People who work or sleep in a warm room want a small fan close by that needs no free wall socket, and a soft light once the room is dark. The product is a rechargeable desk fan: a round head that tilts inside a crescent-shaped night light standing on legs. The crescent's face must glow evenly, without dark spots. The user charges the fan, aims the head by its rim, and steps through three fan speeds and two light levels.

It is a middle-priced gift item, so looks count and every part must earn its cost. It lives indoors, dry.

The maker is a small-appliance firm with a toolroom, plastics moulding, sheet-metal work, printing, ultrasonic welding and assembly lines. Its suppliers cover die casting, wire goods, plating, rubber, die cutting, circuit boards, motors and batteries.

| Need | Target or limit |
|---|---|
| Volume | 200,000 a year |
| Size, head upright | at most 230 wide, 230 high, 100 mm deep |
| Mass | at most 420 g |
| Air at top speed | at least 60 m³/h |
| Supply | USB-C, 5 V, at most 1 A; plug body up to 12.5 x 6.7 mm |
| Away from the cable | at least 1 h at top speed; recharged within 8 h |
| Tilt | at least 40° up and down, stopped at both ends |
| Aiming | one hand, 1 to 3 N at the head's rim; stays where set |
| Standing | upright on a 10° slope at any head angle |
| Buttons | worked without holding the fan |
| Finger safety | an 8.6 mm test finger cannot reach the blades, front or back |
| Hand loads, no break or lasting bend | 30 N down on top; 30 N on the middle of the front; 40 N at the head's rim against its stops |

The designer's answer:

**What a light fan can stand**

The bought motor, cell and lamp come to 78 g. With the mouldings I expect about 370 g, or 3.6 N, centred about 91 mm above the desk and 9 mm behind the pivot axis. These are estimates until samples are weighed.

The axis is 109 mm up and the head's rim 71 mm above that, so a push at the top of the rim has a lever of 180 mm. The feet decide how much push the fan bears:

| Rear feet | Lever behind the centre of mass | Push that tips it backward |
|---|---|---|
| Straight below their seats | 18.5 mm | 3.6 x 18.5 / 180 = 0.4 N |
| Raked back 40° (chosen) | 44 mm | 0.9 N |
| At the 100 mm depth limit, with straight front legs | about 56 mm | 1.1 N |

Straight legs lose, in front as well: there feet straight below their seats would stand 18.7 mm ahead of the centre of mass, and a forward pull of 3.6 x 18.7 / 180 = 0.4 N would tip the fan. The front legs therefore rake forward by 40°, which puts their feet 44 mm ahead, for 0.9 N that way too. This takes 97 of the 100 mm of depth, and even the whole of it, shared both ways, stays short of the 1 N at which the brief wants the head to start turning. So I set the pivot's friction below the push that tips the fan, and get a lighter feel than asked. A pivot that never turns below 1 N may, by its scatter, need 1 x 58 / 35 = 1.7 N, or more where cord and bore run tight, and so feet at least 1.7 x 180 / 3.6 = 85 mm each way from the centre of mass. Before release the buyer must say whether the light feel will do or the fan may be that deep.

**Air from a 123 mm impeller**

Three blades sweep a radius of 61.6 mm round a 36 mm hub, an area of 10,900 mm². Their pitch is 25 mm in 108°, or 83 mm a turn. At 2,600 rpm that is 141 m³/h without slip. I count on half, about 70.

**Room for the cell**

An 18650 cell with protection takes 18.6 x 68 mm. It lies along the band, as a chord, at the lower left, with about 0.5 mm to the walls on either side.

| Choice | Taken | Alternative | Why it loses |
|---|---|---|---|
| Head in crescent | 6.5 mm off centre, toward the opening | centred | the cell would stand nearly 4 mm out into the throat; a crescent of some 211 mm would cure that and fit the limit, but adds plastic all round for room needed in one place |
| Holding the tilt | soft O-rings | hard stubs clamped by the housing | a moulding error of 0.1 mm takes the clamp from loose to locked |
| Front guard | plated moulding | welded wire | 46 wires of 2 mm, 55 mm long, weigh 62 g before ring and hub, about 40 g more than the whole moulding, which uses up most of the mass margin |

**Aiming the head**

Two hollow stubs on the cage lie in bores that are half frame shell and half diffuser. Each carries an O-ring of 1.5 mm cord. The space is (11.1 - 8.65) / 2 = 1.225 mm, so the cord is squeezed 18 %, more than cord and mouldings scatter. I estimate 35 to 58 N mm in all, or 0.5 to 0.8 N at the rim.

A lug on each stub meets a rib in the shell at 45° each way. It also runs behind the shell's inner wall, so the stub cannot pull out. The stops keep the motor's leads, which pass through the right stub, from being twisted off. That stub's bore is 4.9 x 3.8 mm and passes the motor's 4.5 x 3.4 mm plug, so nothing is soldered on the line.

**A lit face with little behind it**

Bosses behind a translucent face show as shadows and sink marks. The diffuser therefore carries its fixings on a tongue along its inner edge. Only at the two pivots do the cage's opaque stubs still reach up behind the face. Nine screws enter from the back, and the outer edge only rests on a ledge in the shell's rim. Ten bulkheads across the shell's trough keep it in shape under a load on the free arm. A strip of 29 LEDs lines the outer wall.

**Fingers**

At the guard's ring the 46 spokes stand 9.1 mm apart and are 1.4 mm wide, which leaves 7.6 mm. The cage's slots are about 6 mm at their widest. Five hooks snap the guard behind the cage's rim. Their barbs are square, since a sloped catch would let the guard be pulled off running blades. Bending a 1.2 mm hook by 0.8 mm over 11.3 mm strains it 1.5 x 1.2 x 0.8 / 11.3² = 1.1 %, which bare ABS takes; the chromed hooks are to be tested.

**Power within 1 A**

The motor takes 3 W, or about 3.5 W through a converter of 85 %. The lamp draws 0.21 A, 1.1 W at 5 V. Together that is 4.6 W, so the charger must pause at top speed. The cell's 4.4 Wh gives about 1.25 h at 3.5 W.

**Pieces and processes**

At 200,000 a year each plastic shape repays a steel mould.

| Piece | Material and process | What it asks of the shape |
|---|---|---|
| Frame shell | ABS, moulded | 1.8 mm wall, 1° draft, ribs along the pull; slides for leg pegs and button holes |
| Diffuser | opal PC, moulded | even 2.2 mm dish, gate on the hidden edge |
| Legs, four | ABS, moulded | hollow; two mirrored shapes, each for two opposite corners; same plastic as the shell, for solvent cement |
| Cage | ABS, moulded | sides taper 5°, so the steel can shut off between the ribs |
| Lead cover, buttons | ABS, moulded | cored out, drafted |
| Guard | ABS, moulded, drilled, chromed | oval spokes parted at their widest line; sprue hole under the badge |
| Impeller | PP, moulded | blades that do not overlap along the axis; centre gate for balance |
| Badge, cell pad | PET film, foam; die-cut | flat |
| Control board | FR4, two layers, reflow | parts on one side, bare edges for its slots |

Bought: brushless motor, cell, LED strip, two switches, two O-rings, hub clip, four foot pads and twelve 2.6 x 10 screws.

**Order of assembly**

1. Screw the motor into the cage, pass its plug through the stub and close the lead channel.
2. Press on the impeller with its clip, snap in the guard, stick on the badge and stretch on the O-rings.
3. Cement the legs to the shell and add the pads.
4. Fit the buttons, then the board behind them, the cell with its pad and the LED strip.
5. Lay in the head, plug in the leads and test the open fan.
6. Lay on the diffuser and drive nine screws from behind.

**Check against the brief**

| Target | Result | Verdict |
|---|---|---|
| Size | 200 x 204.5 x about 97 mm, within 230 x 230 x 100 | met |
| Mass | about 370 g, estimated | to be tested |
| Air | about 70 m³/h | to be tested |
| Supply | 4.6 W; plug recess 13 x 7.2 mm for a body of 12.5 x 6.7 | plug size met; current to be tested |
| Battery | about 1.25 h; about 5 h to charge at 255 mA | to be tested |
| Three speeds, two light levels | a button for each; the board's circuit is not drawn | to be worked out |
| Even glow | LEDs along 283° of the crescent's 313°; the tips and pivots may look dark | to be tested; if they do, the strip must grow or the stubs shrink |
| Tilt | 45° each way for the 40° asked, stopped | met |
| Aiming | 0.5 to 0.8 N, not 1 to 3 | missed; holding to be tested |
| 10° slope | tips at about 26° forward and backward | to be tested |
| Buttons | click at 1.6 N; feet lift at an estimated 2.0 N | to be tested |
| Test finger | 7.6 mm front, about 6 mm back, against 8.6 mm | met on size; push test to follow |
| 30 N on top | arm gives an estimated 2.9 mm | to be tested |
| 30 N on the guard | gives an estimated 2.2 mm of the 4.5 to the hub | to be tested |
| 40 N against the stops | lasting set of about 0.2 mm, estimated | missed |
| Cost, at 200,000 a year | | not costed; to be summed from suppliers' quotes |

**Weak spots**

The changes that this text asks for before release are not in the model yet: it still has the O-ring squeeze, short lugs, soft arm, sharp corners and plain motor cup that fall short here.

- A push or pull at the top of the rim tips the fan at about 0.9 N, so a pivot at the tight end of its tolerances needs a hand on the frame. Before release the O-rings' squeeze must keep the tightest pivot below that push while the loosest still holds the head.
- The arm has 4.3 mm to the upright head, but only 2.5 mm when the rim's corner passes it at about 13° of tilt. Under 30 N it would then lean on the rim. Deeper bulkheads or a thicker wall must bring its 2.9 mm below that gap.
- The 40 N push is 2,850 N mm, about 265 N on each lug if they share it. The left pivot seat has little in reserve beyond that. Before release longer lugs must lower the force until nothing stays bent; the screw wells beside them may have to move.
- Shell and cage keep some sharp inside corners, only its screws locate the motor, and nine screws sit deep in narrow wells. The loaded corners need radii, the motor cup a locating ring, and the wells a trial with the line's driver.

design.py (build123d, millimetres) builds the pieces and their assembly, and ends with product, the parts list, where each made piece names the folder of its shop programs. Its other words: bodies: what moves as one, the first standing still; joins: how the copies of a body hold; joints: a tree, each at 0 in the pose drawn; holds_by: the pair that keeps a setting, or hand, or load; flexible: thin and springy; stops: copies that meet at the end of a range; cables: drawn only; order: each copy with the way it comes from, and how far; show: about six seconds of the product at work; yearly: how many are made in a year; spec: the ratings, loads, sizes and flows of such a product.

FILE: design.py
"""Rechargeable desk fan: a tilting head inside a crescent-shaped night light."""
from copy import deepcopy
from functools import cache
from math import atan2, cos, degrees, hypot, radians, sin, sqrt, tan

from build123d import *

# The large pieces are drawn about the middle of the pivot axis: x to the right, y up, z with the air.


def polar(r, angle, z=0):
    return Vector(r * cos(radians(angle)), r * sin(radians(angle)), z)


def slope(angle):
    return tan(radians(angle))


WALL, RIB_T, DRAFT, RIB_DRAFT, PLAY, TIGHT = 1.8, 1.6, 1, 0.6, 0.15, 0.1
ON_Z = (Align.CENTER, Align.CENTER, Align.MIN)

# Crescent: the head sits off its centre, toward the opening
FRAME_R, THROAT_R, FRONT = 100, 75.5, 24
OPENING_AT, ECCENTRIC, TIP_OFFSET, TIP_R = 40, 6.5, 24.5, 18
DISH_WALL, DISH_FROM, DISH_TO = 2.2, 25, 65  # the dish leans from the axis by these angles at throat and rim
LIP_T = 1.2  # the rim round the diffuser; the rest of the wall is a ledge for its edge
BACK, BACK_EDGE_R, FLARE_R, SEAM = -40, 4, 5, 0.25
GATE_AT, RELIEF_W, RELIEF_DEPTH = OPENING_AT + 180, 4, 0.3  # room in the rim for the diffuser's gate
TONGUE_T, TONGUE_END, EAR_D, EAR_TOP, WEB_T = 1.7, -7, 6.5, 1, 2.4  # the diffuser's tongue and what hangs on it
BULKHEADS = (86, 100, 116, 133, 146, 159, 201, 213, 280, 297)
CENTRE, FLOOR = polar(-ECCENTRIC, OPENING_AT), BACK + WALL

# Screws
SCREW_D, SCREW_L, SCREW_HEAD_D, SCREW_HEAD_H, SCREW_CLEAR_D, PILOT_D = 2.6, 10, 4.9, 2.16, 3.2, 2.1
WELL_R, WELL_D, WELL_WALL, SCREW_BOSS_D, SEAT_T = 84.5, 5.7, 1.2, 5.3, 2.8
PIVOT_WELLS = (-9, 9, 171, 189)
WELL_ANGLES = (*PIVOT_WELLS, 72, 100, 133, 213, 280)
WELLS = [polar(WELL_R, angle, TONGUE_END) for angle in WELL_ANGLES]

# Pivots
COWL_D, COWL_X, STUB_D, STUB_BORE = 13.6, 72, 10.8, 4.5
PLUG_WAY = (4.9, 3.8, 0.5)  # the right stub's bore and its corners, for the motor's JST ZH plug of 4.5 x 3.4
RING_BORE, RING_CORD, RING_X, GROOVE_D, GROOVE_W = 8.5, 1.5, 74.6, 8.65, 2.1  # seat for an O-ring 8.5 x 1.5, squeezed 18 %
STUB_END, TILT, STOP_T = 84, 45, 1.6
LUG_X, LUG_ROOT_T, LUG_APEX_T, LUG_REACH, LUG_TIP_R, LUG_FLANK = 78, 5.7, 1.2, 7.6, 2.8, 18
LUG_TIP = polar(LUG_REACH, TILT - 90)  # across and along the air, at the end of its swing

# Legs
AXIS_HEIGHT, LEG_D, LEG_TAPER, SOLE_R, COLLAR, COLLAR_H, PAD_D, PAD_T = 108.7, 12, 3, 0.6, 0.4, 3.2, 6, 1
PEG_T, PEG_L, PEG_BORE, FIN_W = 4.6, 7, 1.9, 10
SLIDES_AT = 45  # the shell's side cores draw this far from upright, along the legs' pegs
LEG_AT, REAR_Z, FRONT_Z, FRONT_OUT = 35, -27.5, 9.7, 1  # the drafted skin is wider in front, so the front seats stand further out
RAKE = 40  # the rear pair rakes back and the front pair forward, against a push on the head

# Cage
RIM_R, RIM_BORE_R, RIM_FRONT, RIM_BACK, GUARD_SEAT = 71.2, 69.2, 17.5, 3.5, 14.5
BASKET_R, BASKET_TAPER, BASKET_BACK, BASKET_CORNER, BASKET_T = 67.7, 5, -29, 17, 2.6
RIBS, RIB_W, HOOPS, HOOP_W = 50, 3, (27, 32.5, 38), 2
RIDGE_H, RIDGE_LEAN, CENTRING_PADS = 1.5, 30, 10
PLATE_R, PLATE_END, CHANNEL_DEPTH, EYE_D, EYE_H = 71.6, -9, 2.2, 10, 1.2
CUP_R, CUP_TOP, CUP_FLOOR, NOTCH_W = 21, -14, -19.5, 4
COVER_T, COVER_TOP, COVER_FROM = 1.2, 7, 25
COVER_PEG, COVER_PEG_D, COVER_SCREW = (30, 0), 2.2, (40, 0)
RIB_PITCH, CAGE_BACK = 360 / RIBS, BASKET_BACK - CHANNEL_DEPTH - WALL

# Guard
SPOKES, SPOKE_OFFSET, SPOKE_WIDTHS, SPOKE_DEPTHS, SPOKE_PHASE = 46, 6.3, (1, 1.4), (6, 3), 91
SPOKE_PATH = [(14.6, 25.5), (53, 22.8), (67.5, 16.4)]  # radius and height of the root, the start of the bend and the end
GUARD_R, GUARD_RING_W, GUARD_FRONT = 68.7, 2.3, 18.5
BOSS_R, BOSS_BACK, BOSS_FRONT, BADGE_D, BADGE_T = 15.5, 22, 29, 27, 0.5
HOOKS, HOOK_W, HOOK_TIP_W, HOOK_T, BARB, BARB_L, SPRUE_HOLE = 5, 4.5, 1.2, 1.2, 0.8, 3.2, 4
BARB_ROOM, BARB_LAND = 0.3, 0.6  # each barb passes the cage's rim with room to click in

# Impeller
BLADES, BLADE_ROOT_T, BLADE_TIP_T, BLADE_REACH = 3, 2.2, 1.3, 64
BLADE_ROOT, BLADE_HEADING, BLADE_ARCS = (9, 11.4), 87, [(24, -70), (10, 119), (44, 25), (27, 114), (49, 30)]  # radius, turn
BLADE_RISE = [(44, -9), (71, -4.8), (98, 0.9), (125, 8), (152, 16)]  # angle and height
HUB_R, HUB_BACK, HUB_FRONT, HUB_BOSS_D, HUB_DRAFT = 18, -10, 17.5, 6.6, 1.5
CLIP_BORE, CLIP_T, CLIP_H, CLIP_ARC, CLIP_SEAT = 6.3, 0.5, 3.5, 350, 4.2  # the hub's spring clip, drawn free

# Motor
MOTOR_D, MOTOR_BASE, BELL_GAP, BELL_L, NOSE_L, SHAFT_D, SHAFT_FLAT, SHAFT_L = 30, 7.5, 1, 11.5, 6.5, 3, 1, 8
MOTOR_SCREWS = [(0, 10), (0, -10)]
SHOULDER = CUP_FLOOR + MOTOR_BASE + BELL_GAP + BELL_L + NOSE_L

# Controls
PANEL_AT, BOARD_R, BOARD_L, BOARD_W, BOARD_T, SLOT_DEPTH, SLOT_H = -30, 90, 54, 35, 1.6, 1.5, 19
BUTTON_V, BUTTON_PITCH, BUTTON_D, BUTTON_L, FLANGE_D, FLANGE_T, PANEL_T = 14, 14, 7, 5, 9, 1.2, 1.3
SWITCH_W, SWITCH_BODY_H, SWITCH_H, PLUNGER_D, STROKE = 6, 3.5, 5, 3.5, 0.25
USB_H, USB_OPENING, USB_RECESS = 1.6, (10.5, 4.1), (13, 7.2)  # for a USB-C receptacle and its plug's 12.5 x 6.7 body
USB_SEAT_T = 1.2  # the recess's floor lies inside the wall, so that the plug goes home while the board gives
BUTTONS = [(BUTTON_PITCH / 2, BUTTON_V), (-BUTTON_PITCH / 2, BUTTON_V)]
WINDOW_U, WINDOW_D, BOARD_STOP_U = -10.5, 2, 9  # the charge lamp's window beside the socket, and the finger that shuts the board in
CELL_HEADER, LAMP_HEADER, MOTOR_HEADER = (-8, 2), (2, 2), (19.25, 1.5)  # first pin along the board, and pitch: JST PH, PH and ZH
LEAD_D, GRIP_R, GRIP_W, GRIP_DEPTH = 1.1, 90.8, 0.9, 2.6  # a slot in the first well's rib grips the motor's leads

# Cell and lamp
CELL_AT, CELL_R, CELL_Z, CELL_D, CELL_L, CRADLES = 245, 81.5, -20, 18.6, 68, [(-16, 0), (16, 0)]  # protected 18650
FOAM_L, FOAM_W, FOAM_T, FOAM_CORNER_R, FOAM_SQUEEZE = 42, 10, 4, 2, 1.3
STRIP_FROM, STRIP_Z, STRIP_W, STRIP_T, LEDS, LED_PITCH, LED_SIZE = 78, 5, 8, 0.4, 29, 1000 / 60, (1.4, 3.5, 2.8)

PANEL = Plane(CENTRE + polar(BOARD_R, PANEL_AT, FLOOR), x_dir=polar(1, PANEL_AT + 90), z_dir=polar(1, PANEL_AT))
CRADLE = Plane(CENTRE + polar(CELL_R, CELL_AT, CELL_Z), x_dir=polar(1, CELL_AT + 90), z_dir=(0, 0, 1))
STRIP_R = FRAME_R - WALL - (FRONT - STRIP_Z) * slope(DRAFT)
STRIP_ARC = degrees(LEDS * LED_PITCH / STRIP_R)


def leg_seat(side, at, splay, collar, z):
    """A leg's shoulder: z points up its peg, and x to its outer side."""
    down = polar(1, 270 + side * splay)
    root = CENTRE + polar(FRAME_R, 270 + side * at, z)
    return Plane(root + down * collar, x_dir=down.rotate(Axis.Z, side * 90), z_dir=-down).location


SIDES = (-1, 1)
REAR_SEATS = [leg_seat(side, LEG_AT, SLIDES_AT, COLLAR, REAR_Z) for side in SIDES]
FRONT_SEATS = [Pos(side * FRONT_OUT, 0, FRONT_Z - REAR_Z) * seat for side, seat in zip(SIDES, REAR_SEATS)]
LEG_SEATS, LEG_SIDES = REAR_SEATS + FRONT_SEATS[::-1], 2 * SIDES  # turned half round, a rear leg fits the opposite front corner
LEG_L = (REAR_SEATS[0].position.Y + AXIS_HEIGHT - PAD_T) / cos(radians(SLIDES_AT)) / cos(radians(RAKE))
LEG_PLACES = [seat * Rot(side * RAKE, 0, 0) for side, seat in zip(LEG_SIDES, LEG_SEATS)]
SOLES = [Pos(0, 0, -LEG_L) * Rot(-side * RAKE, 0, 0) * Rot(0, SLIDES_AT, 0) for side in SIDES]
FAN = Pos(-CENTRE.X, 0, AXIS_HEIGHT) * Rot(90, 0, 0)


def turned(points, rounds=(), arc=360):
    """A solid of revolution about z from (radius, height) points; rounds: (index of a point, radius)."""
    with BuildPart() as body:
        with BuildSketch(Plane.XZ.rotated((0, 0, -arc / 2 if arc < 360 else 90))) as profile:
            Polygon(*points, align=None)
            for k, radius in rounds:
                fillet(profile.vertices().sort_by_distance(points[k])[0], radius)
        revolve(axis=Axis.Z, revolution_arc=arc)
    return body.part


def drafted(plan, start, end, angle=RIB_DRAFT):
    """A plan raised from one height to another, narrowing as it goes."""
    way = 1 if end > start else -1
    with BuildPart() as body:
        with BuildSketch(Plane.XY.offset(start)):
            add(plan)
        extrude(amount=end - start)
        draft(body.faces().filter_by(Plane.XY, reverse=True), Plane.XY.offset(start), way * angle)
    return body.part


def bar(x, y, length, width):
    with BuildSketch() as plan:
        with Locations((x, y)):
            Rectangle(length, width)
    return plan.sketch


def sector(angle, margin, start, end):
    """The plan between two rays about +x, set in by margin, from one radius to another."""
    near, far = (r * slope(angle / 2) - margin / cos(radians(angle / 2)) for r in (start, end))
    with BuildSketch() as plan:
        Polygon((start, -near), (end, -far), (end, far), (start, near), align=None)
    return plan.sketch


def disc(d, flat=None):
    """A round, with one flat if it is keyed."""
    with BuildSketch() as plan:
        Circle(d / 2)
        if flat:
            add(bar(flat + d / 2, 0, d, d), mode=Mode.SUBTRACT)
    return plan.sketch


def pins(d, start, end):
    """A round on each side of the pivot axis."""
    with BuildPart() as body:
        with PolarLocations((start + end) / 2, 2):
            Cylinder(d / 2, end - start, rotation=(0, 90, 0))
    return body.part


def half(shape, keep, z=0):
    with BuildPart() as body:
        add(shape)
        split(bisect_by=Plane.XY.offset(z), keep=keep)
    return body.part


@cache
def crescent(inset):
    """The frame's drafted outline with its opening and round tips, set in from the outer skin."""
    top = FRONT + 2
    rim_inset = inset - (top - FRONT) * slope(DRAFT)
    apex = polar((TIP_OFFSET - rim_inset) / sin(radians(OPENING_AT)), OPENING_AT)
    with BuildSketch() as plan:
        with Locations(Location(CENTRE, OPENING_AT)):
            Circle(FRAME_R - rim_inset)
        Polygon(apex, apex + polar(FRAME_R, 0), apex + polar(FRAME_R, 2 * OPENING_AT), align=None, mode=Mode.SUBTRACT)
        fillet(plan.vertices(), TIP_R - rim_inset)
    with BuildPart() as body:
        add(drafted(plan.sketch, top, BACK + inset, DRAFT))
        fillet(body.edges().group_by(Axis.Z)[0], BACK_EDGE_R - inset)
    return body.part


def throat(inset, top):
    """The bore for the head, flared at the back."""
    r, z = THROAT_R + inset, BACK + inset
    foot = r - z * slope(DRAFT)
    points = [(0, top), (r - top * slope(DRAFT), top), (foot, z), (foot + FLARE_R, z), (foot + FLARE_R, z - 1), (0, z - 1)]
    return Rot(0, 0, OPENING_AT - 90) * turned(points, [(2, FLARE_R - inset)])


@cache
def dish(depth):
    """All that lies in front of the trumpet-shaped face, taken a depth behind it."""
    start, end = polar(1, DISH_FROM), polar(1, DISH_TO)
    with BuildPart() as body:
        for angle in range(DISH_FROM - 10, DISH_TO + 11, 10):
            way = polar(1, angle)
            out, up = (start.X - way.X) / (start.X - end.X), (way.Y - start.Y) / (end.Y - start.Y)
            with BuildSketch(Plane.XY.offset(up * FRONT - depth * way.Y)):
                with Locations(Location(CENTRE * out, OPENING_AT)):
                    Circle(THROAT_R + out * (FRAME_R - THROAT_R) + depth * way.X)
        loft()
        extrude(body.faces().filter_by(Plane.XY).sort_by(Axis.Z)[-1], FRONT, dir=(0, 0, 1))
    return body.part


@cache
def shell_room():
    """The hollow of the trough."""
    return crescent(WALL) - throat(WALL, 0)


def rebate(extra=0):
    """The step in the rim that takes the diffuser's edge."""
    relief = drafted(bar(FRAME_R - LIP_T, 0, 2 * (RELIEF_DEPTH + extra), RELIEF_W + 2 * extra), FRONT + 1, FRONT - 2 * DISH_WALL, DRAFT)
    return (crescent(LIP_T - extra) + Location(CENTRE, GATE_AT) * relief) & half(dish(DISH_WALL + TIGHT + extra), Keep.TOP)


def well():
    """The way for a screw and its driver, from the back of the shell."""
    depth = TONGUE_END - BACK
    mouth = WELL_D / 2 + depth * slope(RIB_DRAFT)
    return turned([(0, 0), (SCREW_CLEAR_D / 2, 0), (SCREW_CLEAR_D / 2, -SEAT_T), (WELL_D / 2, -SEAT_T), (mouth, -depth), (0, -depth)])


def ray(start, end, width):
    """The plan of a rib along +x, from one radius to another."""
    return bar((start + end) / 2, 0, end - start, width)


def button_recess():
    """A shallow dish in the outer wall, with a hole for each button"""
    lean, land = 90 - SLIDES_AT + PANEL_AT + 3, SWITCH_H + FLANGE_T
    with BuildPart() as recess:
        with BuildSketch(Plane.XY.offset(land + PANEL_T)):
            with Locations((0, BUTTON_V)):
                SlotCenterToCenter(BUTTON_PITCH, FLANGE_D + 1)
        extrude(amount=4, taper=-2 * lean)
        with Locations(Pos(0, 0, land - 0.5)), Locations(BUTTONS):
            Cone(BUTTON_D / 2, BUTTON_D / 2 + 2 * slope(lean), 2, align=ON_Z)
    return PANEL * recess.part


def fin(side, play, length):
    """A leg's tenon, or its mortise: its cheeks take the cement, and one edge follows the rake"""
    with BuildPart() as body:
        for depth in (0, length):
            lost, lean = depth * slope(RAKE), 2 * depth * slope(DRAFT)
            with BuildSketch(Plane.XY.offset(-depth)):
                with Locations((0, side * lost / 2)):
                    RectangleRounded(PEG_T + play - lean, FIN_W + play - lean - lost, 1)
        loft()
    return body.part


def leg_stud(side):
    with BuildPart() as stud:
        for z, grown in ((0, 0.1), (COLLAR_H, 0.4)):
            with BuildSketch(Plane.XY.offset(z)):
                with Locations((0, -side * 0.3)):
                    Ellipse(LEG_D / 2 + grown, LEG_D / 2 / cos(radians(RAKE)) + grown)
        loft()
        add(fin(side, 0, PEG_L))
        with BuildSketch(mode=Mode.PRIVATE) as core:
            SlotOverall(FIN_W - 3, PEG_BORE, rotation=90)
        add(drafted(core.sketch, -PEG_L - 1, COLLAR, DRAFT), mode=Mode.SUBTRACT)
    return stud.part


def make_frame_shell():
    with BuildPart() as inside:
        with Locations(WELLS):
            add(drafted(disc(WELL_D + 2 * WELL_WALL), 0, BACK - TONGUE_END, -RIB_DRAFT))
        # bulkheads keep the trough in shape under a load on the arm; at the pivots they run from the wells outward
        for angles, start in ((BULKHEADS, THROAT_R), (PIVOT_WELLS, WELL_R)):
            with Locations([Rot(0, 0, angle) for angle in angles]):
                add(drafted(ray(start, FRAME_R + ECCENTRIC, RIB_T), BACK, TONGUE_END - 0.3))
        with Locations(Rot(0, 0, WELL_ANGLES[0])):
            add(drafted(bar(GRIP_R, 0, GRIP_W, 2 * RIB_T), TONGUE_END - GRIP_DEPTH, 0, -DRAFT), mode=Mode.SUBTRACT)
        # two slots for the board, a rib behind each switch, a floor for the plug's recess, and a flat land for the buttons' flanges;
        # the board can float back 0.3 at the switches, so that no stack of tolerances holds one down
        with Locations(Location(CENTRE, PANEL_AT)):
            for side in (-1, 1):
                add(drafted(bar(BOARD_R + 3, side * BOARD_L / 2, 13, 2 * SLOT_DEPTH + 0.5), BACK, FLOOR + SLOT_H))
                add(drafted(bar(BOARD_R - 7, side * BUTTON_PITCH / 2, 12, RIB_T), BACK, FLOOR + SLOT_H))
            add(drafted(bar(BOARD_R + 4, 0, 8, USB_RECESS[0] + 2 * RIB_T), BACK, FLOOR + USB_SEAT_T))
            add(drafted(bar(BOARD_R - BOARD_T / 2, 0, BOARD_T + 2 * PLAY, BOARD_L + 0.4), FLOOR, 0, -RIB_DRAFT), mode=Mode.SUBTRACT)
            land = BOARD_R + SWITCH_H + FLANGE_T - (WALL + BUTTON_V - FLANGE_D / 2) * slope(RIB_DRAFT)
            add(drafted(bar(land + 3, 0, 6, 34), BACK, FLOOR + BUTTON_V + FLANGE_D / 2 + 1))
        # the cell's cradle, and its end stops with their gussets
        with Locations(CRADLE):
            with GridLocations(CELL_L + RIB_T + 0.6, 0, 2, 1):
                add(drafted(bar(0, -4, RIB_T, 14), BACK - CELL_Z, 0))
            with GridLocations(CELL_L + RIB_T + 6, 0, 2, 1):
                add(drafted(bar(0, 1, 6, RIB_T), BACK - CELL_Z, -1))
            with Locations(CRADLES):
                add(drafted(bar(0, 0, RIB_T, 34), BACK - CELL_Z, -3))
            Cylinder(CELL_D / 2, CELL_L, rotation=(0, 90, 0), mode=Mode.SUBTRACT)
        # a rib at each end of each lug's swing
        with GridLocations(2 * (LUG_X + 2), 2 * (LUG_TIP.X + LUG_TIP_R) + STOP_T, 2, 2):
            add(drafted(bar(0, 0, 8, STOP_T - 2 * LUG_TIP_R * slope(RIB_DRAFT)), LUG_TIP.Y + LUG_TIP_R, BACK, -RIB_DRAFT))
    with BuildPart() as shell:
        add(crescent(0))
        add(throat(0, FRONT), mode=Mode.SUBTRACT)
        add(dish(-0.3), mode=Mode.SUBTRACT)
        for side, seat in zip(LEG_SIDES, LEG_SEATS):
            add(seat * leg_stud(side))
        add(shell_room() - inside.part, mode=Mode.SUBTRACT)
        add(rebate(), mode=Mode.SUBTRACT)
        # the rear halves of the pivot seats
        add(half(pins(COWL_D, COWL_X, THROAT_R + 1), Keep.BOTTOM))
        add(pins(STUB_D + 2 * PLAY, COWL_X, STUB_END), mode=Mode.SUBTRACT)
        with Locations(WELLS):
            add(well(), mode=Mode.SUBTRACT)
        add(button_recess(), mode=Mode.SUBTRACT)
        for size, depth in ((USB_RECESS, WALL), (USB_OPENING, WALL + USB_SEAT_T)):
            with BuildSketch(Plane(PANEL.from_local_coords((0, -WALL, USB_H)), PANEL.x_dir, (0, 0, 1))):
                RectangleRounded(*size, 1)
            extrude(amount=depth, mode=Mode.SUBTRACT)
        with Locations(PANEL.from_local_coords((WINDOW_U, -WALL, WINDOW_D / 4))):
            Cylinder(WINDOW_D / 2, WALL, align=ON_Z, mode=Mode.SUBTRACT)
    return shell.part

def make_diffuser():
    inner, outer = THROAT_R + WALL + PLAY, THROAT_R + WALL + PLAY + TONGUE_T
    lean, root = -TONGUE_END * slope(DRAFT), inner + TONGUE_T / 2
    # the lit face carries nothing: all fixings hang on a tongue along its inner edge, behind the lamps
    with BuildPart() as fixings:
        add(turned([(inner, 0), (inner + lean, TONGUE_END), (outer - lean, TONGUE_END), (outer, 0), (outer, 4), (inner, 4)]))
        add(drafted(bar(0, 0, 2 * FRAME_R, 2 * (LUG_TIP.X + LUG_TIP_R + STOP_T + PLAY)), TONGUE_END, FRONT), mode=Mode.SUBTRACT)
        # an ear for each screw; the first reaches on over the motor's leads and keeps them in their slot
        for angle in WELL_ANGLES:
            reach = GRIP_R + GRIP_W if angle == WELL_ANGLES[0] else WELL_R
            add(Rot(0, 0, angle) * drafted(ray(root, reach, WEB_T), EAR_TOP, TONGUE_END))
        with Locations(WELLS):
            add(drafted(disc(EAR_D), EAR_TOP - TONGUE_END, 0))
            add(drafted(disc(PILOT_D + 0.2), 0, EAR_TOP - TONGUE_END), mode=Mode.SUBTRACT)
        # two fingers press the cell's pad, and one shuts the board in
        fingers = [(CRADLE.from_local_coords(at), FOAM_W / 2 - 1, CELL_Z + CELL_D / 2 + FOAM_T - FOAM_SQUEEZE) for at in CRADLES]
        for at, past, end in [*fingers, (PANEL.from_local_coords((BOARD_STOP_U, 0)), 0.5, FLOOR + BOARD_W + 0.3)]:
            plan = ray(root, hypot(at.X, at.Y) + past, WEB_T)
            add(Rot(0, 0, degrees(atan2(at.Y, at.X))) * drafted(plan, EAR_TOP, end))
        add(crescent(WALL + SEAM), mode=Mode.INTERSECT)
    with BuildPart() as diffuser:
        add(half(dish(DISH_WALL), Keep.TOP))
        add(fixings.part)
        add(dish(0), mode=Mode.SUBTRACT)
        add(crescent(LIP_T + SEAM), mode=Mode.INTERSECT)
        # the front halves of the pivot seats
        add(half(pins(COWL_D, COWL_X, STUB_END + 4), Keep.TOP) & dish(DISH_WALL / 2))
        add(pins(STUB_D + 2 * PLAY, COWL_X, STUB_END + 4), mode=Mode.SUBTRACT)
    return diffuser.part


def raked_leg(side):
    shoulder, sole, past = Rot(-side * RAKE, 0, 0), Plane(SOLES[SIDES.index(side)]), LEG_L + LEG_D
    with BuildPart() as leg:
        add(turned([(0, LEG_D), *[(LEG_D / 2 + z * slope(LEG_TAPER), z) for z in (LEG_D, -past)], (0, -past)]))
        split(bisect_by=Plane(shoulder), keep=Keep.BOTTOM)
        split(bisect_by=sole)
        fillet(leg.faces().filter_by(sole).edges(), SOLE_R)
        # the mortise, and a core below it
        add(shoulder * fin(side, PLAY, PEG_L + 0.5), mode=Mode.SUBTRACT)
        add(turned([(0, -2), (2.2, -2), (1.6, 4.5 - LEG_L), (0, 4.5 - LEG_L)], [(2, 1)]), mode=Mode.SUBTRACT)
    return leg.part


def make_leg():
    return raked_leg(-1)  # rear left and front right


def make_mirrored_leg():
    return raked_leg(1)  # rear right and front left


def basket(offset, top=GUARD_SEAT):
    """The room inside the cage's ribs, grown by offset."""
    back = BASKET_BACK - offset
    mouth, foot = (BASKET_R + offset / cos(radians(BASKET_TAPER)) - (GUARD_SEAT - z) * slope(BASKET_TAPER) for z in (top, back))
    return turned([(0, top), (mouth, top), (foot, back), (0, back)], [(2, BASKET_CORNER + offset)])


def pockets():
    """The lead channel at the right pivot, and the hollow of the plate at the left, with a raised eye round the stub's bore."""
    channel = basket(CHANNEL_DEPTH) & drafted(sector(2 * RIB_PITCH, 0.4, CUP_R + 0.5, RIM_R), GUARD_SEAT, CAGE_BACK)
    with BuildPart() as eye:  # its rear half runs on to the hollow's floor
        with BuildSketch(Plane.YZ):
            Circle(EYE_D / 2)
            Trapezoid(EYE_D - 2 * PLATE_END * slope(DRAFT), -PLATE_END, 90 - DRAFT, align=(Align.CENTER, Align.MAX))
        extrude(amount=RIM_R)
        add(basket(CHANNEL_DEPTH - EYE_H), mode=Mode.SUBTRACT)
    return channel + Rot(0, 0, 180) * (half(channel, Keep.TOP, PLATE_END + WALL) - eye.part)


def stub_bores():
    """The right stub's bore, and the left one's."""
    with BuildSketch() as plug_way:
        RectangleRounded(*PLUG_WAY, rotation=90)
    plans = ((0, plug_way.sketch), (180, disc(STUB_BORE - 0.4)))
    return [Rot(0, 0, angle) * Rot(0, 90, 0) * drafted(plan, BASKET_R - 1, 2 * RIM_R, -DRAFT) for angle, plan in plans]


def make_cage():
    gap = sector(RIB_PITCH, RIB_W / 2, HOOPS[-1] + HOOP_W / 2 + 0.4, RIM_R)
    slot, notch = (drafted(gap, RIM_BACK, end, -RIB_DRAFT) for end in (CAGE_BACK, GUARD_SEAT))
    notch += drafted(gap, GUARD_SEAT - RIDGE_H, GUARD_SEAT, -RIDGE_LEAN)  # the ribs end in ridges, which steer the guard's hooks
    with BuildPart() as windows:
        with BuildSketch(Plane.XY.offset(BASKET_BACK)):
            for inner, outer in zip(HOOPS[-2::-1] + (CUP_R - HOOP_W / 4,), HOOPS[::-1]):
                Circle(outer - HOOP_W / 2)
                Circle(inner + HOOP_W / 2, mode=Mode.SUBTRACT)
        extrude(amount=-BASKET_T)
        add(drafted(sector(2 * RIB_PITCH, RIB_W / 2, CUP_R - 1, HOOPS[-1]), RIM_BACK, CAGE_BACK, -RIB_DRAFT), mode=Mode.INTERSECT)
    strap = drafted(sector(2 * RIB_PITCH, -RIB_W / 2, CUP_R - 1, PLATE_R + 1), RIM_BACK, CAGE_BACK)
    plate = strap & turned([(60, RIM_BACK), (RIM_R, RIM_BACK), (PLATE_R, 0), (PLATE_R - 0.8, PLATE_END), (60, PLATE_END)], [(3, 1.5)])
    back, bore, apex = BASKET_BACK - BASKET_T, CUP_R - WALL, LUG_REACH + LUG_TIP_R / sin(radians(LUG_FLANK))
    with BuildPart() as lug:
        with BuildSketch(Plane.YZ) as tooth:
            Polygon((0, -apex), *[(side * (apex - 1) * slope(LUG_FLANK), -1) for side in (1, -1)], align=None)
            fillet(tooth.vertices().sort_by(Axis.Y)[0], LUG_TIP_R)
        extrude(amount=LUG_ROOT_T)
        with BuildSketch(Plane.XZ):
            Polygon((0, 0), (apex * slope(RIB_DRAFT), -apex), (LUG_APEX_T, -apex), (LUG_ROOT_T, 0), align=None)
        extrude(amount=STUB_D, both=True, mode=Mode.INTERSECT)
    with BuildPart() as cage:
        # the basket: every second rib runs on through the hoops to the motor cup
        add(basket(BASKET_T) - basket(0))
        with Locations([Rot(0, 0, (k + 0.5) * RIB_PITCH) for k in range(1, RIBS - 1)]):
            add(slot, mode=Mode.SUBTRACT)
        # the slots run on inside the rim, except by the pivots, where it carries the hand's push
        with Locations([Rot(0, 0, side + (k + 0.5) * RIB_PITCH) for side in (0, 180) for k in range(2, RIBS // 2 - 2)]):
            add(notch, mode=Mode.SUBTRACT)
        with Locations([Rot(0, 0, k * RIB_PITCH) for k in range(2, RIBS, 2)]):
            add(windows.part, mode=Mode.SUBTRACT)
        # pivot plates, lead channel and rim
        with PolarLocations(0, 2):
            add(plate - basket(0))
        add((strap & basket(CHANNEL_DEPTH + WALL)) - basket(0))
        add(pockets(), mode=Mode.SUBTRACT)
        add(turned([(RIM_BORE_R, RIM_BACK), (RIM_R, RIM_BACK), (RIM_R - 0.15, RIM_FRONT), (RIM_BORE_R + 0.15, RIM_FRONT)], [(2, 0.8), (3, 0.4)]))
        with PolarLocations(0, CENTRING_PADS, 2 * RIB_PITCH):  # each stands on a rib, and they centre the guard's ring
            pad, wall = GUARD_R + TIGHT, RIM_BORE_R + 1
            add(turned([(pad, GUARD_SEAT - 1), (wall, GUARD_SEAT - 1), (wall, RIM_FRONT - 0.5), (pad, GUARD_SEAT + 1.5)], arc=0.8))
        # motor cup, with a notch for the leads
        add(turned([(0, BASKET_BACK), (CUP_R, BASKET_BACK), (CUP_R - 0.2, CUP_TOP), (bore + 0.15, CUP_TOP), (bore, CUP_FLOOR), (0, CUP_FLOOR)]))
        add(drafted(disc(2 * bore), back, CUP_FLOOR - SEAT_T, DRAFT), mode=Mode.SUBTRACT)
        add(drafted(bar(CUP_R, 0, 6, NOTCH_W), CUP_TOP, CUP_FLOOR, DRAFT), mode=Mode.SUBTRACT)
        with Locations(Pos(0, 0, CAGE_BACK)):
            with Locations(*MOTOR_SCREWS, COVER_SCREW):
                Cylinder(SCREW_CLEAR_D / 2, CUP_FLOOR - CAGE_BACK, align=ON_Z, mode=Mode.SUBTRACT)
            with Locations(COVER_PEG):
                Cylinder(COVER_PEG_D / 2 + PLAY, WALL, align=ON_Z, mode=Mode.SUBTRACT)
        # hollow stubs, each with a groove for its friction ring and a stop lug
        add(pins(STUB_D, RIM_BORE_R + 0.5, STUB_END))
        groove = RING_X - GROOVE_W / 2, RING_X + GROOVE_W / 2
        add(pins(STUB_D + 1, *groove) - pins(GROOVE_D, *groove), mode=Mode.SUBTRACT)
        with PolarLocations(LUG_X, 2):
            add(lug.part)
        add(stub_bores(), mode=Mode.SUBTRACT)
    return cage.part


def make_lead_cover():
    foot, pilot = BASKET_BACK - CHANNEL_DEPTH, CAGE_BACK + SCREW_L + 0.8
    with BuildPart() as cover:
        add(basket(0, COVER_TOP) - basket(-COVER_T, COVER_TOP))
        add(drafted(sector(2 * RIB_PITCH, -1.3, COVER_FROM, RIM_R), COVER_TOP, CAGE_BACK), mode=Mode.INTERSECT)
        # a peg that locates it, and a boss for its screw
        with Locations(COVER_PEG):
            add(drafted(disc(COVER_PEG_D), BASKET_BACK, CAGE_BACK))
        chamfer(cover.edges().group_by(Axis.Z)[0], 0.3)
        with Locations(COVER_SCREW):
            for end in (foot, pilot + COVER_T):
                add(drafted(disc(SCREW_BOSS_D), BASKET_BACK + COVER_T / 2, end, DRAFT))
            add(drafted(disc(PILOT_D + 0.1), foot, pilot, DRAFT), mode=Mode.SUBTRACT)
    return cover.part


def make_guard(drilled=True):
    root, knee, end = (Vector(sqrt(r**2 - SPOKE_OFFSET**2), -SPOKE_OFFSET, z) for r, z in SPOKE_PATH)
    with BuildPart() as spoke:
        for at, width, depth in zip((root, knee), SPOKE_WIDTHS, SPOKE_DEPTHS):
            with BuildSketch(Plane(at, x_dir=(0, 1, 0), z_dir=knee - root)):
                Ellipse(depth / 2, width / 2, rotation=90)
        loft()
        sweep(spoke.faces().sort_by(Axis.X)[-1], Edge.make_tangent_arc(knee, knee - root, end))
    # a springy arm lies against the cage's rim, and its square barb catches behind it; its pointed tip finds the slot
    heel, catch, face = GUARD_SEAT + 1, RIM_BACK - BARB_ROOM, RIM_BORE_R
    land, tip = catch - BARB_LAND, catch - BARB_L
    with BuildPart() as hook:
        add(turned([(GUARD_R - HOOK_T - 0.1, heel), (GUARD_R - 0.5, heel), (GUARD_R, GUARD_SEAT), (face, catch), (face + BARB, catch),
                    (face + BARB, land), (face - 0.3, tip), (face - HOOK_T + 0.1, tip)], arc=RIB_PITCH))
        flank = [(HOOK_W / 2, heel), (HOOK_W / 2 - (heel - land) * slope(RIB_DRAFT), land), (HOOK_TIP_W / 2, tip)]
        with BuildSketch(Plane.YZ):
            Polygon(*[(-y, z) for y, z in flank], *flank[::-1], align=None)
        extrude(amount=RIM_R, mode=Mode.INTERSECT)
    bore, bed, rim = GUARD_R - GUARD_RING_W, BOSS_FRONT - BADGE_T, BADGE_D / 2 + PLAY
    lean = (GUARD_FRONT - GUARD_SEAT) * slope(DRAFT)
    with BuildPart() as guard:
        add(turned([(0, bed), (rim, bed), (rim, BOSS_FRONT), (BOSS_R - lean, BOSS_FRONT), (BOSS_R, root.Z - 0.3), (BOSS_R - lean, BOSS_BACK),
                    (BOSS_R - WALL + lean, BOSS_BACK), (BOSS_R - WALL, bed - WALL), (0, bed - WALL)], [(3, 0.9), (5, 0.3)]))
        add(turned([(bore + lean, GUARD_SEAT), (GUARD_R, GUARD_SEAT), (GUARD_R - lean, GUARD_FRONT), (bore, GUARD_FRONT)], [(2, 0.6), (3, 0.8)]))
        add([place * deepcopy(spoke.part) for place in PolarLocations(0, SPOKES, SPOKE_PHASE)])
        with PolarLocations(0, HOOKS, 90):
            add(hook.part)
        if drilled:  # the sprue is drilled out, under the badge
            Hole(SPRUE_HOLE / 2, BOSS_FRONT)
    return guard.part


def make_badge():
    with BuildPart() as badge:
        Cylinder(BADGE_D / 2, BADGE_T, align=ON_Z)
    return badge.part


def helicoid(points):
    """A section (radius, height) carried round and up along a blade's pitch."""
    with BuildPart() as body:
        for k, (angle, z) in enumerate(BLADE_RISE):
            with BuildSketch(Plane(Pos(0, 0, z) * Rot(0, 0, angle) * Rot(86 + 2 * k, 0, 0))):
                Polygon(*points, align=None)
        loft()
    return body.part


def under_blade(reach, drop=0):
    """All that lies behind a blade's middle."""
    depth = HUB_BACK - HUB_FRONT - 1
    return helicoid([(HUB_R - 1, depth), (reach, depth), (reach, -drop), (HUB_R - 1, -drop)])


def make_impeller():
    with BuildPart() as blade:
        add(helicoid([(12, -BLADE_ROOT_T / 2), (BLADE_REACH, -BLADE_TIP_T / 2), (BLADE_REACH, BLADE_TIP_T / 2), (12, BLADE_ROOT_T / 2)]))
        with BuildSketch():
            with BuildLine():
                at, heading = BLADE_ROOT, polar(1, BLADE_HEADING)
                for radius, turn in BLADE_ARCS:
                    arc = JernArc(at, heading, radius, turn)
                    at, heading = arc @ 1, arc % 1
                Line(at, BLADE_ROOT)
            make_face()
        extrude(amount=HUB_FRONT + 2, both=True, mode=Mode.INTERSECT)
        # behind each blade the hub's draft runs the other way
        add(under_blade(HUB_R + 2) & drafted(disc(2 * HUB_R + 0.2), HUB_BACK, HUB_FRONT, -HUB_DRAFT))
    lean, roof = (HUB_FRONT - HUB_BACK) * slope(HUB_DRAFT), HUB_FRONT - WALL
    with BuildPart() as impeller:
        add(turned([(0, HUB_BACK), (HUB_R, HUB_BACK), (HUB_R - lean, HUB_FRONT), (0, HUB_FRONT)], [(2, 2)]))
        for place in PolarLocations(0, BLADES):
            add(place * deepcopy(blade.part))
        # hollow over the motor, with a boss for its flatted 3 mm shaft and a straight seat for the clip
        add(turned([(0, HUB_BACK), (HUB_R - WALL, HUB_BACK), (HUB_R - WALL - lean, roof), (HUB_BOSS_D / 2 + 0.2, roof),
                    (HUB_BOSS_D / 2, SHOULDER + CLIP_SEAT), (HUB_BOSS_D / 2, SHOULDER), (0, SHOULDER)], [(2, 0.8), (3, 0.5), (5, 0.4)]), mode=Mode.SUBTRACT)
        extrude(Pos(0, 0, SHOULDER) * disc(SHAFT_D - TIGHT, SHAFT_FLAT - TIGHT / 2), roof - SHOULDER, mode=Mode.SUBTRACT)
    return impeller.part


def make_button():
    with BuildPart() as button:
        add(turned([(0, 0), (1.1, 0), (1.15, BUTTON_L - 1.3), (BUTTON_D / 2 - 1.25, BUTTON_L - 1.3), (BUTTON_D / 2 - 1.2, 0), (FLANGE_D / 2, 0),
                    (FLANGE_D / 2, FLANGE_T), (BUTTON_D / 2, FLANGE_T), (BUTTON_D / 2 - 0.05, BUTTON_L), (0, BUTTON_L)], [(8, 0.8), (1, 0.3)]))
    return button.part


def make_control_board():
    with BuildPart() as board:
        with Locations((0, BOARD_W / 2)):
            Box(BOARD_L, BOARD_W, BOARD_T, align=ON_Z)
    return board.part


def make_cell_pad():
    with BuildPart() as pad:
        with BuildSketch():
            RectangleRounded(FOAM_L, FOAM_W, FOAM_CORNER_R)
        extrude(amount=FOAM_T)
    return pad.part


# Bought pieces
def make_motor_stator():
    with BuildPart() as stator:
        Cylinder(MOTOR_D / 2, MOTOR_BASE, align=ON_Z)
        with Locations(MOTOR_SCREWS):
            Cylinder(PILOT_D / 2, MOTOR_BASE, align=ON_Z, mode=Mode.SUBTRACT)
        with Locations((0, 0, 1)):
            Cylinder(SHAFT_D / 2 + 0.02, MOTOR_BASE, align=ON_Z, mode=Mode.SUBTRACT)
    return stator.part


def make_motor_rotor():
    skirt = -NOSE_L - BELL_L
    tail = skirt - BELL_GAP - MOTOR_BASE + 1
    with BuildPart() as rotor:
        add(turned([(0, 0), (HUB_BOSS_D / 2, 0), (HUB_BOSS_D / 2, -NOSE_L), (MOTOR_D / 2, -NOSE_L), (MOTOR_D / 2, skirt), (SHAFT_D / 2, skirt),
                    (SHAFT_D / 2, tail), (0, tail)], [(3, 1.5)]))
        extrude(disc(SHAFT_D, SHAFT_FLAT), SHAFT_L)
        chamfer(rotor.edges().group_by(Axis.Z)[-1], 0.3)
    return rotor.part


def make_switch_body():
    with BuildPart() as body:
        Box(SWITCH_W, SWITCH_W, SWITCH_BODY_H, align=ON_Z)
        with GridLocations(7.4, 4.5, 2, 2):
            Box(1.6, 0.7, 0.3, align=ON_Z)
        with Locations((0, 0, 1)):
            Cylinder(PLUNGER_D / 2 + 0.05, SWITCH_BODY_H, align=ON_Z, mode=Mode.SUBTRACT)
    return body.part


def make_switch_plunger():
    with BuildPart() as plunger:
        with Locations((0, 0, 1 + STROKE)):
            Cylinder(PLUNGER_D / 2, SWITCH_H - 1 - STROKE, align=ON_Z)
    return plunger.part


def make_cell():
    with BuildPart() as cell:
        Cylinder(CELL_D / 2, CELL_L, rotation=(0, 90, 0))
        chamfer(cell.edges().filter_by(GeomType.CIRCLE), 0.5)
    return cell.part


def make_led_strip():
    lean, edge = STRIP_W / 2 * slope(DRAFT), STRIP_W / 2
    with BuildPart() as strip:
        add(turned([(STRIP_R - lean - STRIP_T, -edge), (STRIP_R - lean, -edge), (STRIP_R + lean, edge), (STRIP_R + lean - STRIP_T, edge)], arc=STRIP_ARC))
        with PolarLocations(STRIP_R - STRIP_T - 0.5, LEDS, STRIP_ARC * (1 / LEDS - 1) / 2, STRIP_ARC):
            Box(*LED_SIZE)
    return strip.part


def make_hub_clip():
    with BuildPart() as clip:
        with BuildSketch(Plane.XZ):
            add(bar((CLIP_BORE + CLIP_T) / 2, CLIP_H / 2, CLIP_T, CLIP_H))
        revolve(axis=Axis.Z, revolution_arc=CLIP_ARC)
    return clip.part


def make_friction_ring():
    with BuildPart() as ring:
        Torus((RING_BORE + RING_CORD) / 2, RING_CORD / 2)
    return ring.part

def make_foot_pad():
    with BuildPart() as pad:
        Cone(PAD_D / 2 - 0.5, PAD_D / 2, PAD_T, align=(Align.CENTER, Align.CENTER, Align.MAX))
    return pad.part


def make_screw():
    with BuildPart() as screw:
        add(turned([(0, -SCREW_L), (0.25, -SCREW_L), (SCREW_D / 2, 2.1 - SCREW_L), (SCREW_D / 2, 0), (SCREW_HEAD_D / 2, 0),
                    (SCREW_HEAD_D / 2, 1.25), (1.65, SCREW_HEAD_H), (0, SCREW_HEAD_H)]))
        with Locations(Pos(0, 0, SCREW_HEAD_H)), PolarLocations(0, 2, 0, 180):
            Box(2.6, 0.6, 2.4, mode=Mode.SUBTRACT)
    return screw.part

if __name__ == "__main__":
    leg, mirrored_leg, foot_pad, button, screw = make_leg(), make_mirrored_leg(), make_foot_pad(), make_button(), make_screw()
    switch_body, switch_plunger, friction_ring = make_switch_body(), make_switch_plunger(), make_friction_ring()
    panel, cradle, flip = FAN * PANEL.location, FAN * CRADLE.location, Rot(180, 0, 0)
    assembly = Compound(children=[
        FAN * make_frame_shell(),  # Frame shell-1
        FAN * make_diffuser(),  # Diffuser-1
        *[FAN * place * leg for place in LEG_PLACES[::2]],  # Leg
        *[FAN * place * mirrored_leg for place in LEG_PLACES[1::2]],  # Mirrored leg
        *[FAN * place * sole * foot_pad for place, sole in zip(LEG_PLACES, 2 * SOLES)],  # Foot pad
        panel * Pos(0, 0, -BOARD_T) * make_control_board(),  # Control board-1
        *[panel * Pos(*at) * switch_body for at in BUTTONS],  # Switch body
        *[panel * Pos(*at) * switch_plunger for at in BUTTONS],  # Switch plunger
        *[panel * Pos(*at, SWITCH_H) * button for at in BUTTONS],  # Button
        cradle * make_cell(),  # Cell-1
        cradle * Pos(0, 0, CELL_D / 2) * make_cell_pad(),  # Cell pad-1
        FAN * Location(CENTRE + (0, 0, STRIP_Z), STRIP_FROM + STRIP_ARC / 2) * make_led_strip(),  # LED strip-1
        FAN * make_cage(),  # Cage-1
        FAN * make_lead_cover(),  # Lead cover-1
        *[FAN * Pos(x, 0, 0) * Rot(0, 90, 0) * friction_ring for x in (-RING_X, RING_X)],  # Friction ring
        FAN * Pos(0, 0, CUP_FLOOR) * make_motor_stator(),  # Motor stator-1
        FAN * Pos(0, 0, SHOULDER) * make_motor_rotor(),  # Motor rotor-1
        FAN * make_impeller(),  # Impeller-1
        FAN * Pos(0, 0, SHOULDER + CLIP_SEAT - CLIP_H) * make_hub_clip(),  # Hub clip-1
        FAN * make_guard(),  # Guard-1
        FAN * Pos(0, 0, BOSS_FRONT - BADGE_T) * make_badge(),  # Badge-1
        *[FAN * Pos(*at, CUP_FLOOR - SEAT_T) * flip * screw for at in MOTOR_SCREWS],  # Screw
        FAN * Pos(*COVER_SCREW, CAGE_BACK) * flip * screw,  # Screw-3
        *[FAN * Pos(at - (0, 0, SEAT_T)) * flip * screw for at in WELLS],  # Screw
    ])


def spot(point):
    """Where a point of the large pieces stands in the room."""
    return list((FAN * Pos(Vector(point))).position)


def way(direction):
    return list(Vector(direction).rotate(Axis.X, 90))


def copies(name, first, last):
    return [f"{name}-{k}" for k in range(first, last + 1)]


def lead(colour, route, header, k, in_head=0):
    """A lead along a route, whose first points lie in the head, to its plug in a header at the board's front edge"""
    first, pitch = header
    points = [*map(Vector, route), *(PANEL.from_local_coords((first - k * pitch, BOARD_W + v, 2)) for v in (3, -4))]
    ways = [b - a for a, b in zip(points[:1] + points, points[1:] + points[-1:])]
    return {"d": LEAD_D, "finish": f"{colour} plastic",
            "through": [["head" if k < in_head else "frame", spot(at), way(to.normalized())] for k, (at, to) in enumerate(zip(points, ways))]}


def motor_lead(colour, k):
    y, low = (0.5 - k) * (LEAD_D + 0.1), BASKET_BACK - CHANNEL_DEPTH / 2
    head = [(MOTOR_D / 2, y, CUP_FLOOR + 3), (CUP_R, y, CUP_FLOOR + 1.5), (CUP_R + 2, y, low + 3), (COVER_FROM + 1, y, low),
            (COVER_PEG[0], 3 * y, low), (COVER_SCREW[0], 5.5 * y, low), (55, 2 * y, -28.8), (61, y, -25), (66, y, -15), (67.1, y, -5),
            (67.6, y, -1.6), (70, y, 0), (COWL_X + 2, y, 0), (STUB_END, y, 0)]
    gripped = [polar(GRIP_R, WELL_ANGLES[0] + turn, TONGUE_END - GRIP_DEPTH / 2 + y) for turn in (1.5, -1.5)]
    slack = [(86.5, y, 0), (89, y + 2, -4), (88.5 + y, 1, -13 + y), (89.5, -6, -12 + y), *gripped, (88, -22, y - 6), (87, -28, y)]
    return lead(colour, head + slack, MOTOR_HEADER, k, len(head))


def lamp_lead(colour, k):
    angle, z = STRIP_FROM + STRIP_ARC * (1 - 2 / LEDS), STRIP_Z + 2 - 4 * k
    route = [(STRIP_R - STRIP_T, angle, z), (BOARD_R + 4, angle, z - 1), (BOARD_R + 3 + k, PANEL_AT + 5, 2.5 - k)]
    return lead(colour, [CENTRE + polar(*at) for at in route], LAMP_HEADER, k)


def cell_lead(colour, k):
    end = [CRADLE.from_local_coords((CELL_L / 2 + x, 0, 6 - 1.5 * k)) for x in (0, 3)]
    route = [CENTRE + polar(r + 1.2 * k, angle, z) for r, angle, z in ((89, 275, -7), (91, 284, -4), (91, 298, -4), (90, 312, -1))]
    return lead(colour, end + route, CELL_HEADER, k)


TURQUOISE, FORWARD, BEHIND = "#62b4bc plastic", [0, -1, 0], [0, 1, 0]
MOTOR = "brushless outer-rotor fan motor 30 mm with driver, 5 to 9 V, 3 W, 2600 rpm, leads with a ZH plug"
SWITCH = "tactile switch 6 x 6 x 5 SMD, 1.6 N"
LEGS = ["Leg-1", "Mirrored leg-1", "Leg-2", "Mirrored leg-2"]  # in the order of their seats
INWARD = way(-PANEL.z_dir)

product = {
    "name": "Crescent desk fan with night light",
    "yearly": 200000,
    "pieces": {
        "Frame shell": {"folder": "frame_shell", "material": "ABS", "finish": TURQUOISE},
        "Diffuser": {"folder": "diffuser", "material": "PC", "finish": "#c3cbd9 plastic"},  # an opal grade that lets the light through
        "Leg": {"folder": "leg", "material": "ABS", "finish": TURQUOISE},
        "Mirrored leg": {"folder": "mirrored_leg", "material": "ABS", "finish": TURQUOISE},
        "Cage": {"folder": "cage", "material": "ABS", "finish": TURQUOISE},
        "Lead cover": {"folder": "lead_cover", "material": "ABS", "finish": TURQUOISE},
        "Guard": {"folder": "guard", "material": "ABS", "finish": "chrome"},
        "Badge": {"folder": "badge", "material": "PET", "finish": "black plastic"},
        "Impeller": {"folder": "impeller", "material": "PP", "finish": "white plastic"},
        "Button": {"folder": "button", "material": "ABS", "finish": TURQUOISE},
        "Control board": {"folder": "control_board", "material": "FR4", "finish": "green plastic"},
        "Cell pad": {"folder": "cell_pad", "material": "foam", "finish": "black foam"},
        "Motor stator": {"bought": MOTOR, "material": "PBT-GF30", "finish": "black plastic", "grams": 18},
        "Motor rotor": {"bought": MOTOR, "material": "steel", "finish": "zinc steel", "grams": 17},
        "Switch body": {"bought": SWITCH, "finish": "black plastic", "grams": 0.2},
        "Switch plunger": {"bought": SWITCH, "finish": "black plastic", "grams": 0.1},
        "Cell": {"bought": "lithium-ion cell 18650 3.7 V 1200 mAh with protection board, thermistor and three leads with a PH plug",
                 "finish": "blue plastic", "grams": 38},
        "LED strip": {"bought": "self-adhesive LED strip 8 mm, 60 a metre, 29 warm white LEDs with resistors, 3.3 V 0.7 W, leads with a PH plug",
                      "finish": "white plastic", "grams": 5},
        "Hub clip": {"bought": "split compression ring 6.3 x 0.5 x 3.5", "material": "spring steel", "finish": "blackened steel", "grams": 0.3,
                     "flexible": True},
        "Friction ring": {"bought": "ORING 8.5x1.5", "material": "silicone 40 Shore A"},
        "Foot pad": {"bought": "FOOT 6x1"},
        "Screw": {"bought": "TAPPING 2.6x10"},
    },
    "bodies": {
        "frame": ["Frame shell-1"],
        "head": ["Cage-1", "Lead cover-1", "Guard-1", "Badge-1", "Motor stator-1", *copies("Friction ring", 1, 2), *copies("Screw", 1, 3)],
        "rotor": ["Motor rotor-1", "Impeller-1", "Hub clip-1"],
        "fan button": ["Button-1", "Switch plunger-1"],
        "light button": ["Button-2", "Switch plunger-2"],
    },
    "joins": [
        *[[leg, "Frame shell-1", "glue"] for leg in LEGS],  # solvent cement, ABS on ABS
        *[[f"Foot pad-{k}", leg, "glue"] for k, leg in enumerate(LEGS, 1)],
        *[[body, "Control board-1", "solder"] for body in copies("Switch body", 1, 2)],
        ["LED strip-1", "Frame shell-1", "glue"],
        ["Cell pad-1", "Cell-1", "glue"],  # the pad wraps the cell's curve, and is drawn flat
        ["Guard-1", "Cage-1", "snap"],
        ["Badge-1", "Guard-1", "glue"],
        ["Impeller-1", "Motor rotor-1", "press"],
        ["Hub clip-1", "Impeller-1", "clamp"],  # keeps the boss tight on the shaft as the plastic creeps
    ],
    "joints": [
        {"name": "tilt", "type": "hinge", "on": "frame", "moves": "head", "at": spot((0, 0, 0)), "axis": [1, 0, 0], "range": [-TILT, TILT],
         "holds_by": ["Friction ring-1", "Frame shell-1"]},  # both rings rub, each between shell and diffuser
        {"name": "spin", "type": "hinge", "on": "head", "moves": "rotor", "at": spot((0, 0, SHOULDER)), "axis": BEHIND},
        *[{"name": name, "type": "slide", "on": "frame", "moves": name, "at": spot(PANEL.from_local_coords((*at, SWITCH_H))), "axis": INWARD,
           "range": [0, STROKE]}  # the board's float adds up to 0.3 at the finger
          for name, at in zip(("fan button", "light button"), BUTTONS)],
    ],
    "stops": [
        *[{"joint": "tilt", "at": end, "between": ["Cage-1", "Frame shell-1"]} for end in (-TILT, TILT)],
        *[stop for k, name in ((1, "fan button"), (2, "light button")) for stop in (
            {"joint": name, "at": 0, "between": [f"Button-{k}", "Frame shell-1"]},
            {"joint": name, "at": STROKE, "between": [f"Switch plunger-{k}", f"Switch body-{k}"]})],
    ],
    "cables": [*[make(colour, k) for make in (motor_lead, lamp_lead, cell_lead) for k, colour in enumerate(("red", "black"))], cell_lead("white", 2)],
    "order": [
        {"group": "wheel", "steps": [{"put": ["Impeller-1"]}, {"put": ["Hub clip-1"], "from": BEHIND, "travel": 25}]},
        {"group": "head", "steps": [
            {"put": ["Cage-1"]},
            {"put": ["Motor stator-1", "Motor rotor-1"], "from": FORWARD, "travel": 50},
            {"put": copies("Screw", 1, 2), "from": BEHIND, "travel": 20},
            {"put": ["Lead cover-1"], "from": FORWARD, "travel": 55},
            {"put": ["Screw-3"], "from": BEHIND, "travel": 20},
            {"put": ["@wheel"], "from": FORWARD, "travel": 35},
            {"put": ["Guard-1"], "from": FORWARD, "travel": 20},
            {"put": ["Badge-1"], "from": FORWARD, "travel": 10},
            # each ring is stretched over its lug
            {"put": ["Friction ring-1"], "from": [-1, 0, 0], "travel": 12},
            {"put": ["Friction ring-2"], "from": [1, 0, 0], "travel": 12}]},
        {"group": "controls", "steps": [
            {"put": ["Control board-1"]},
            *[{"put": [f"Switch body-{k}", f"Switch plunger-{k}"], "from": way(PANEL.z_dir), "travel": 10} for k in (1, 2)]]},
        {"put": ["Frame shell-1"]},
        *[{"put": [leg], "from": way(-Plane(seat).z_dir), "travel": 15} for leg, seat in zip(LEGS, LEG_SEATS)],
        {"put": copies("Foot pad", 1, 4), "from": [0, 0, -1], "travel": 10},
        {"put": copies("Button", 1, 2), "path": [way(PANEL.z_dir * -6), [0, -57, 0]]},
        {"put": ["@controls"], "from": FORWARD, "travel": 67},
        {"put": ["Cell-1"], "from": FORWARD, "travel": 57},
        {"put": ["Cell pad-1"], "from": FORWARD, "travel": 37},
        {"put": ["LED strip-1"], "from": FORWARD, "travel": 30},  # it is unrolled along the wall
        {"put": ["@head"], "from": FORWARD, "travel": 65},
        {"put": ["Diffuser-1"], "from": FORWARD, "travel": 35},
        {"put": copies("Screw", 4, 12), "from": BEHIND, "travel": 45},
    ],
    "show": [
        {"move": {"light button": STROKE}, "seconds": 0.3}, {"move": {"light button": 0}, "light": True, "seconds": 0.4},
        {"move": {"fan button": STROKE}, "seconds": 0.3}, {"move": {"fan button": 0, "spin": 240}, "seconds": 0.5},
        {"move": {"spin": 1440, "tilt": -35}, "seconds": 1.6, "steady": True},
        {"move": {"spin": 2880, "tilt": 20}, "seconds": 1.9, "steady": True},
        {"move": {"spin": 3600, "tilt": 0}, "seconds": 1, "steady": True},
    ],
    "spec": {"volts": 5, "watts": 5, "rpm": 2600, "size": [200, None, 204],
             "loads": [{"joint": "tilt", "newtons": 40},
                       {"on": "Guard-1", "newtons": 30, "way": BEHIND, "at": spot((0, BOSS_R - 1, BOSS_FRONT))},
                       {"on": "Frame shell-1", "newtons": 30, "way": [0, 0, -1], "at": spot(CENTRE + (0, FRAME_R, 0))}]},  # a hand on the free arm
}
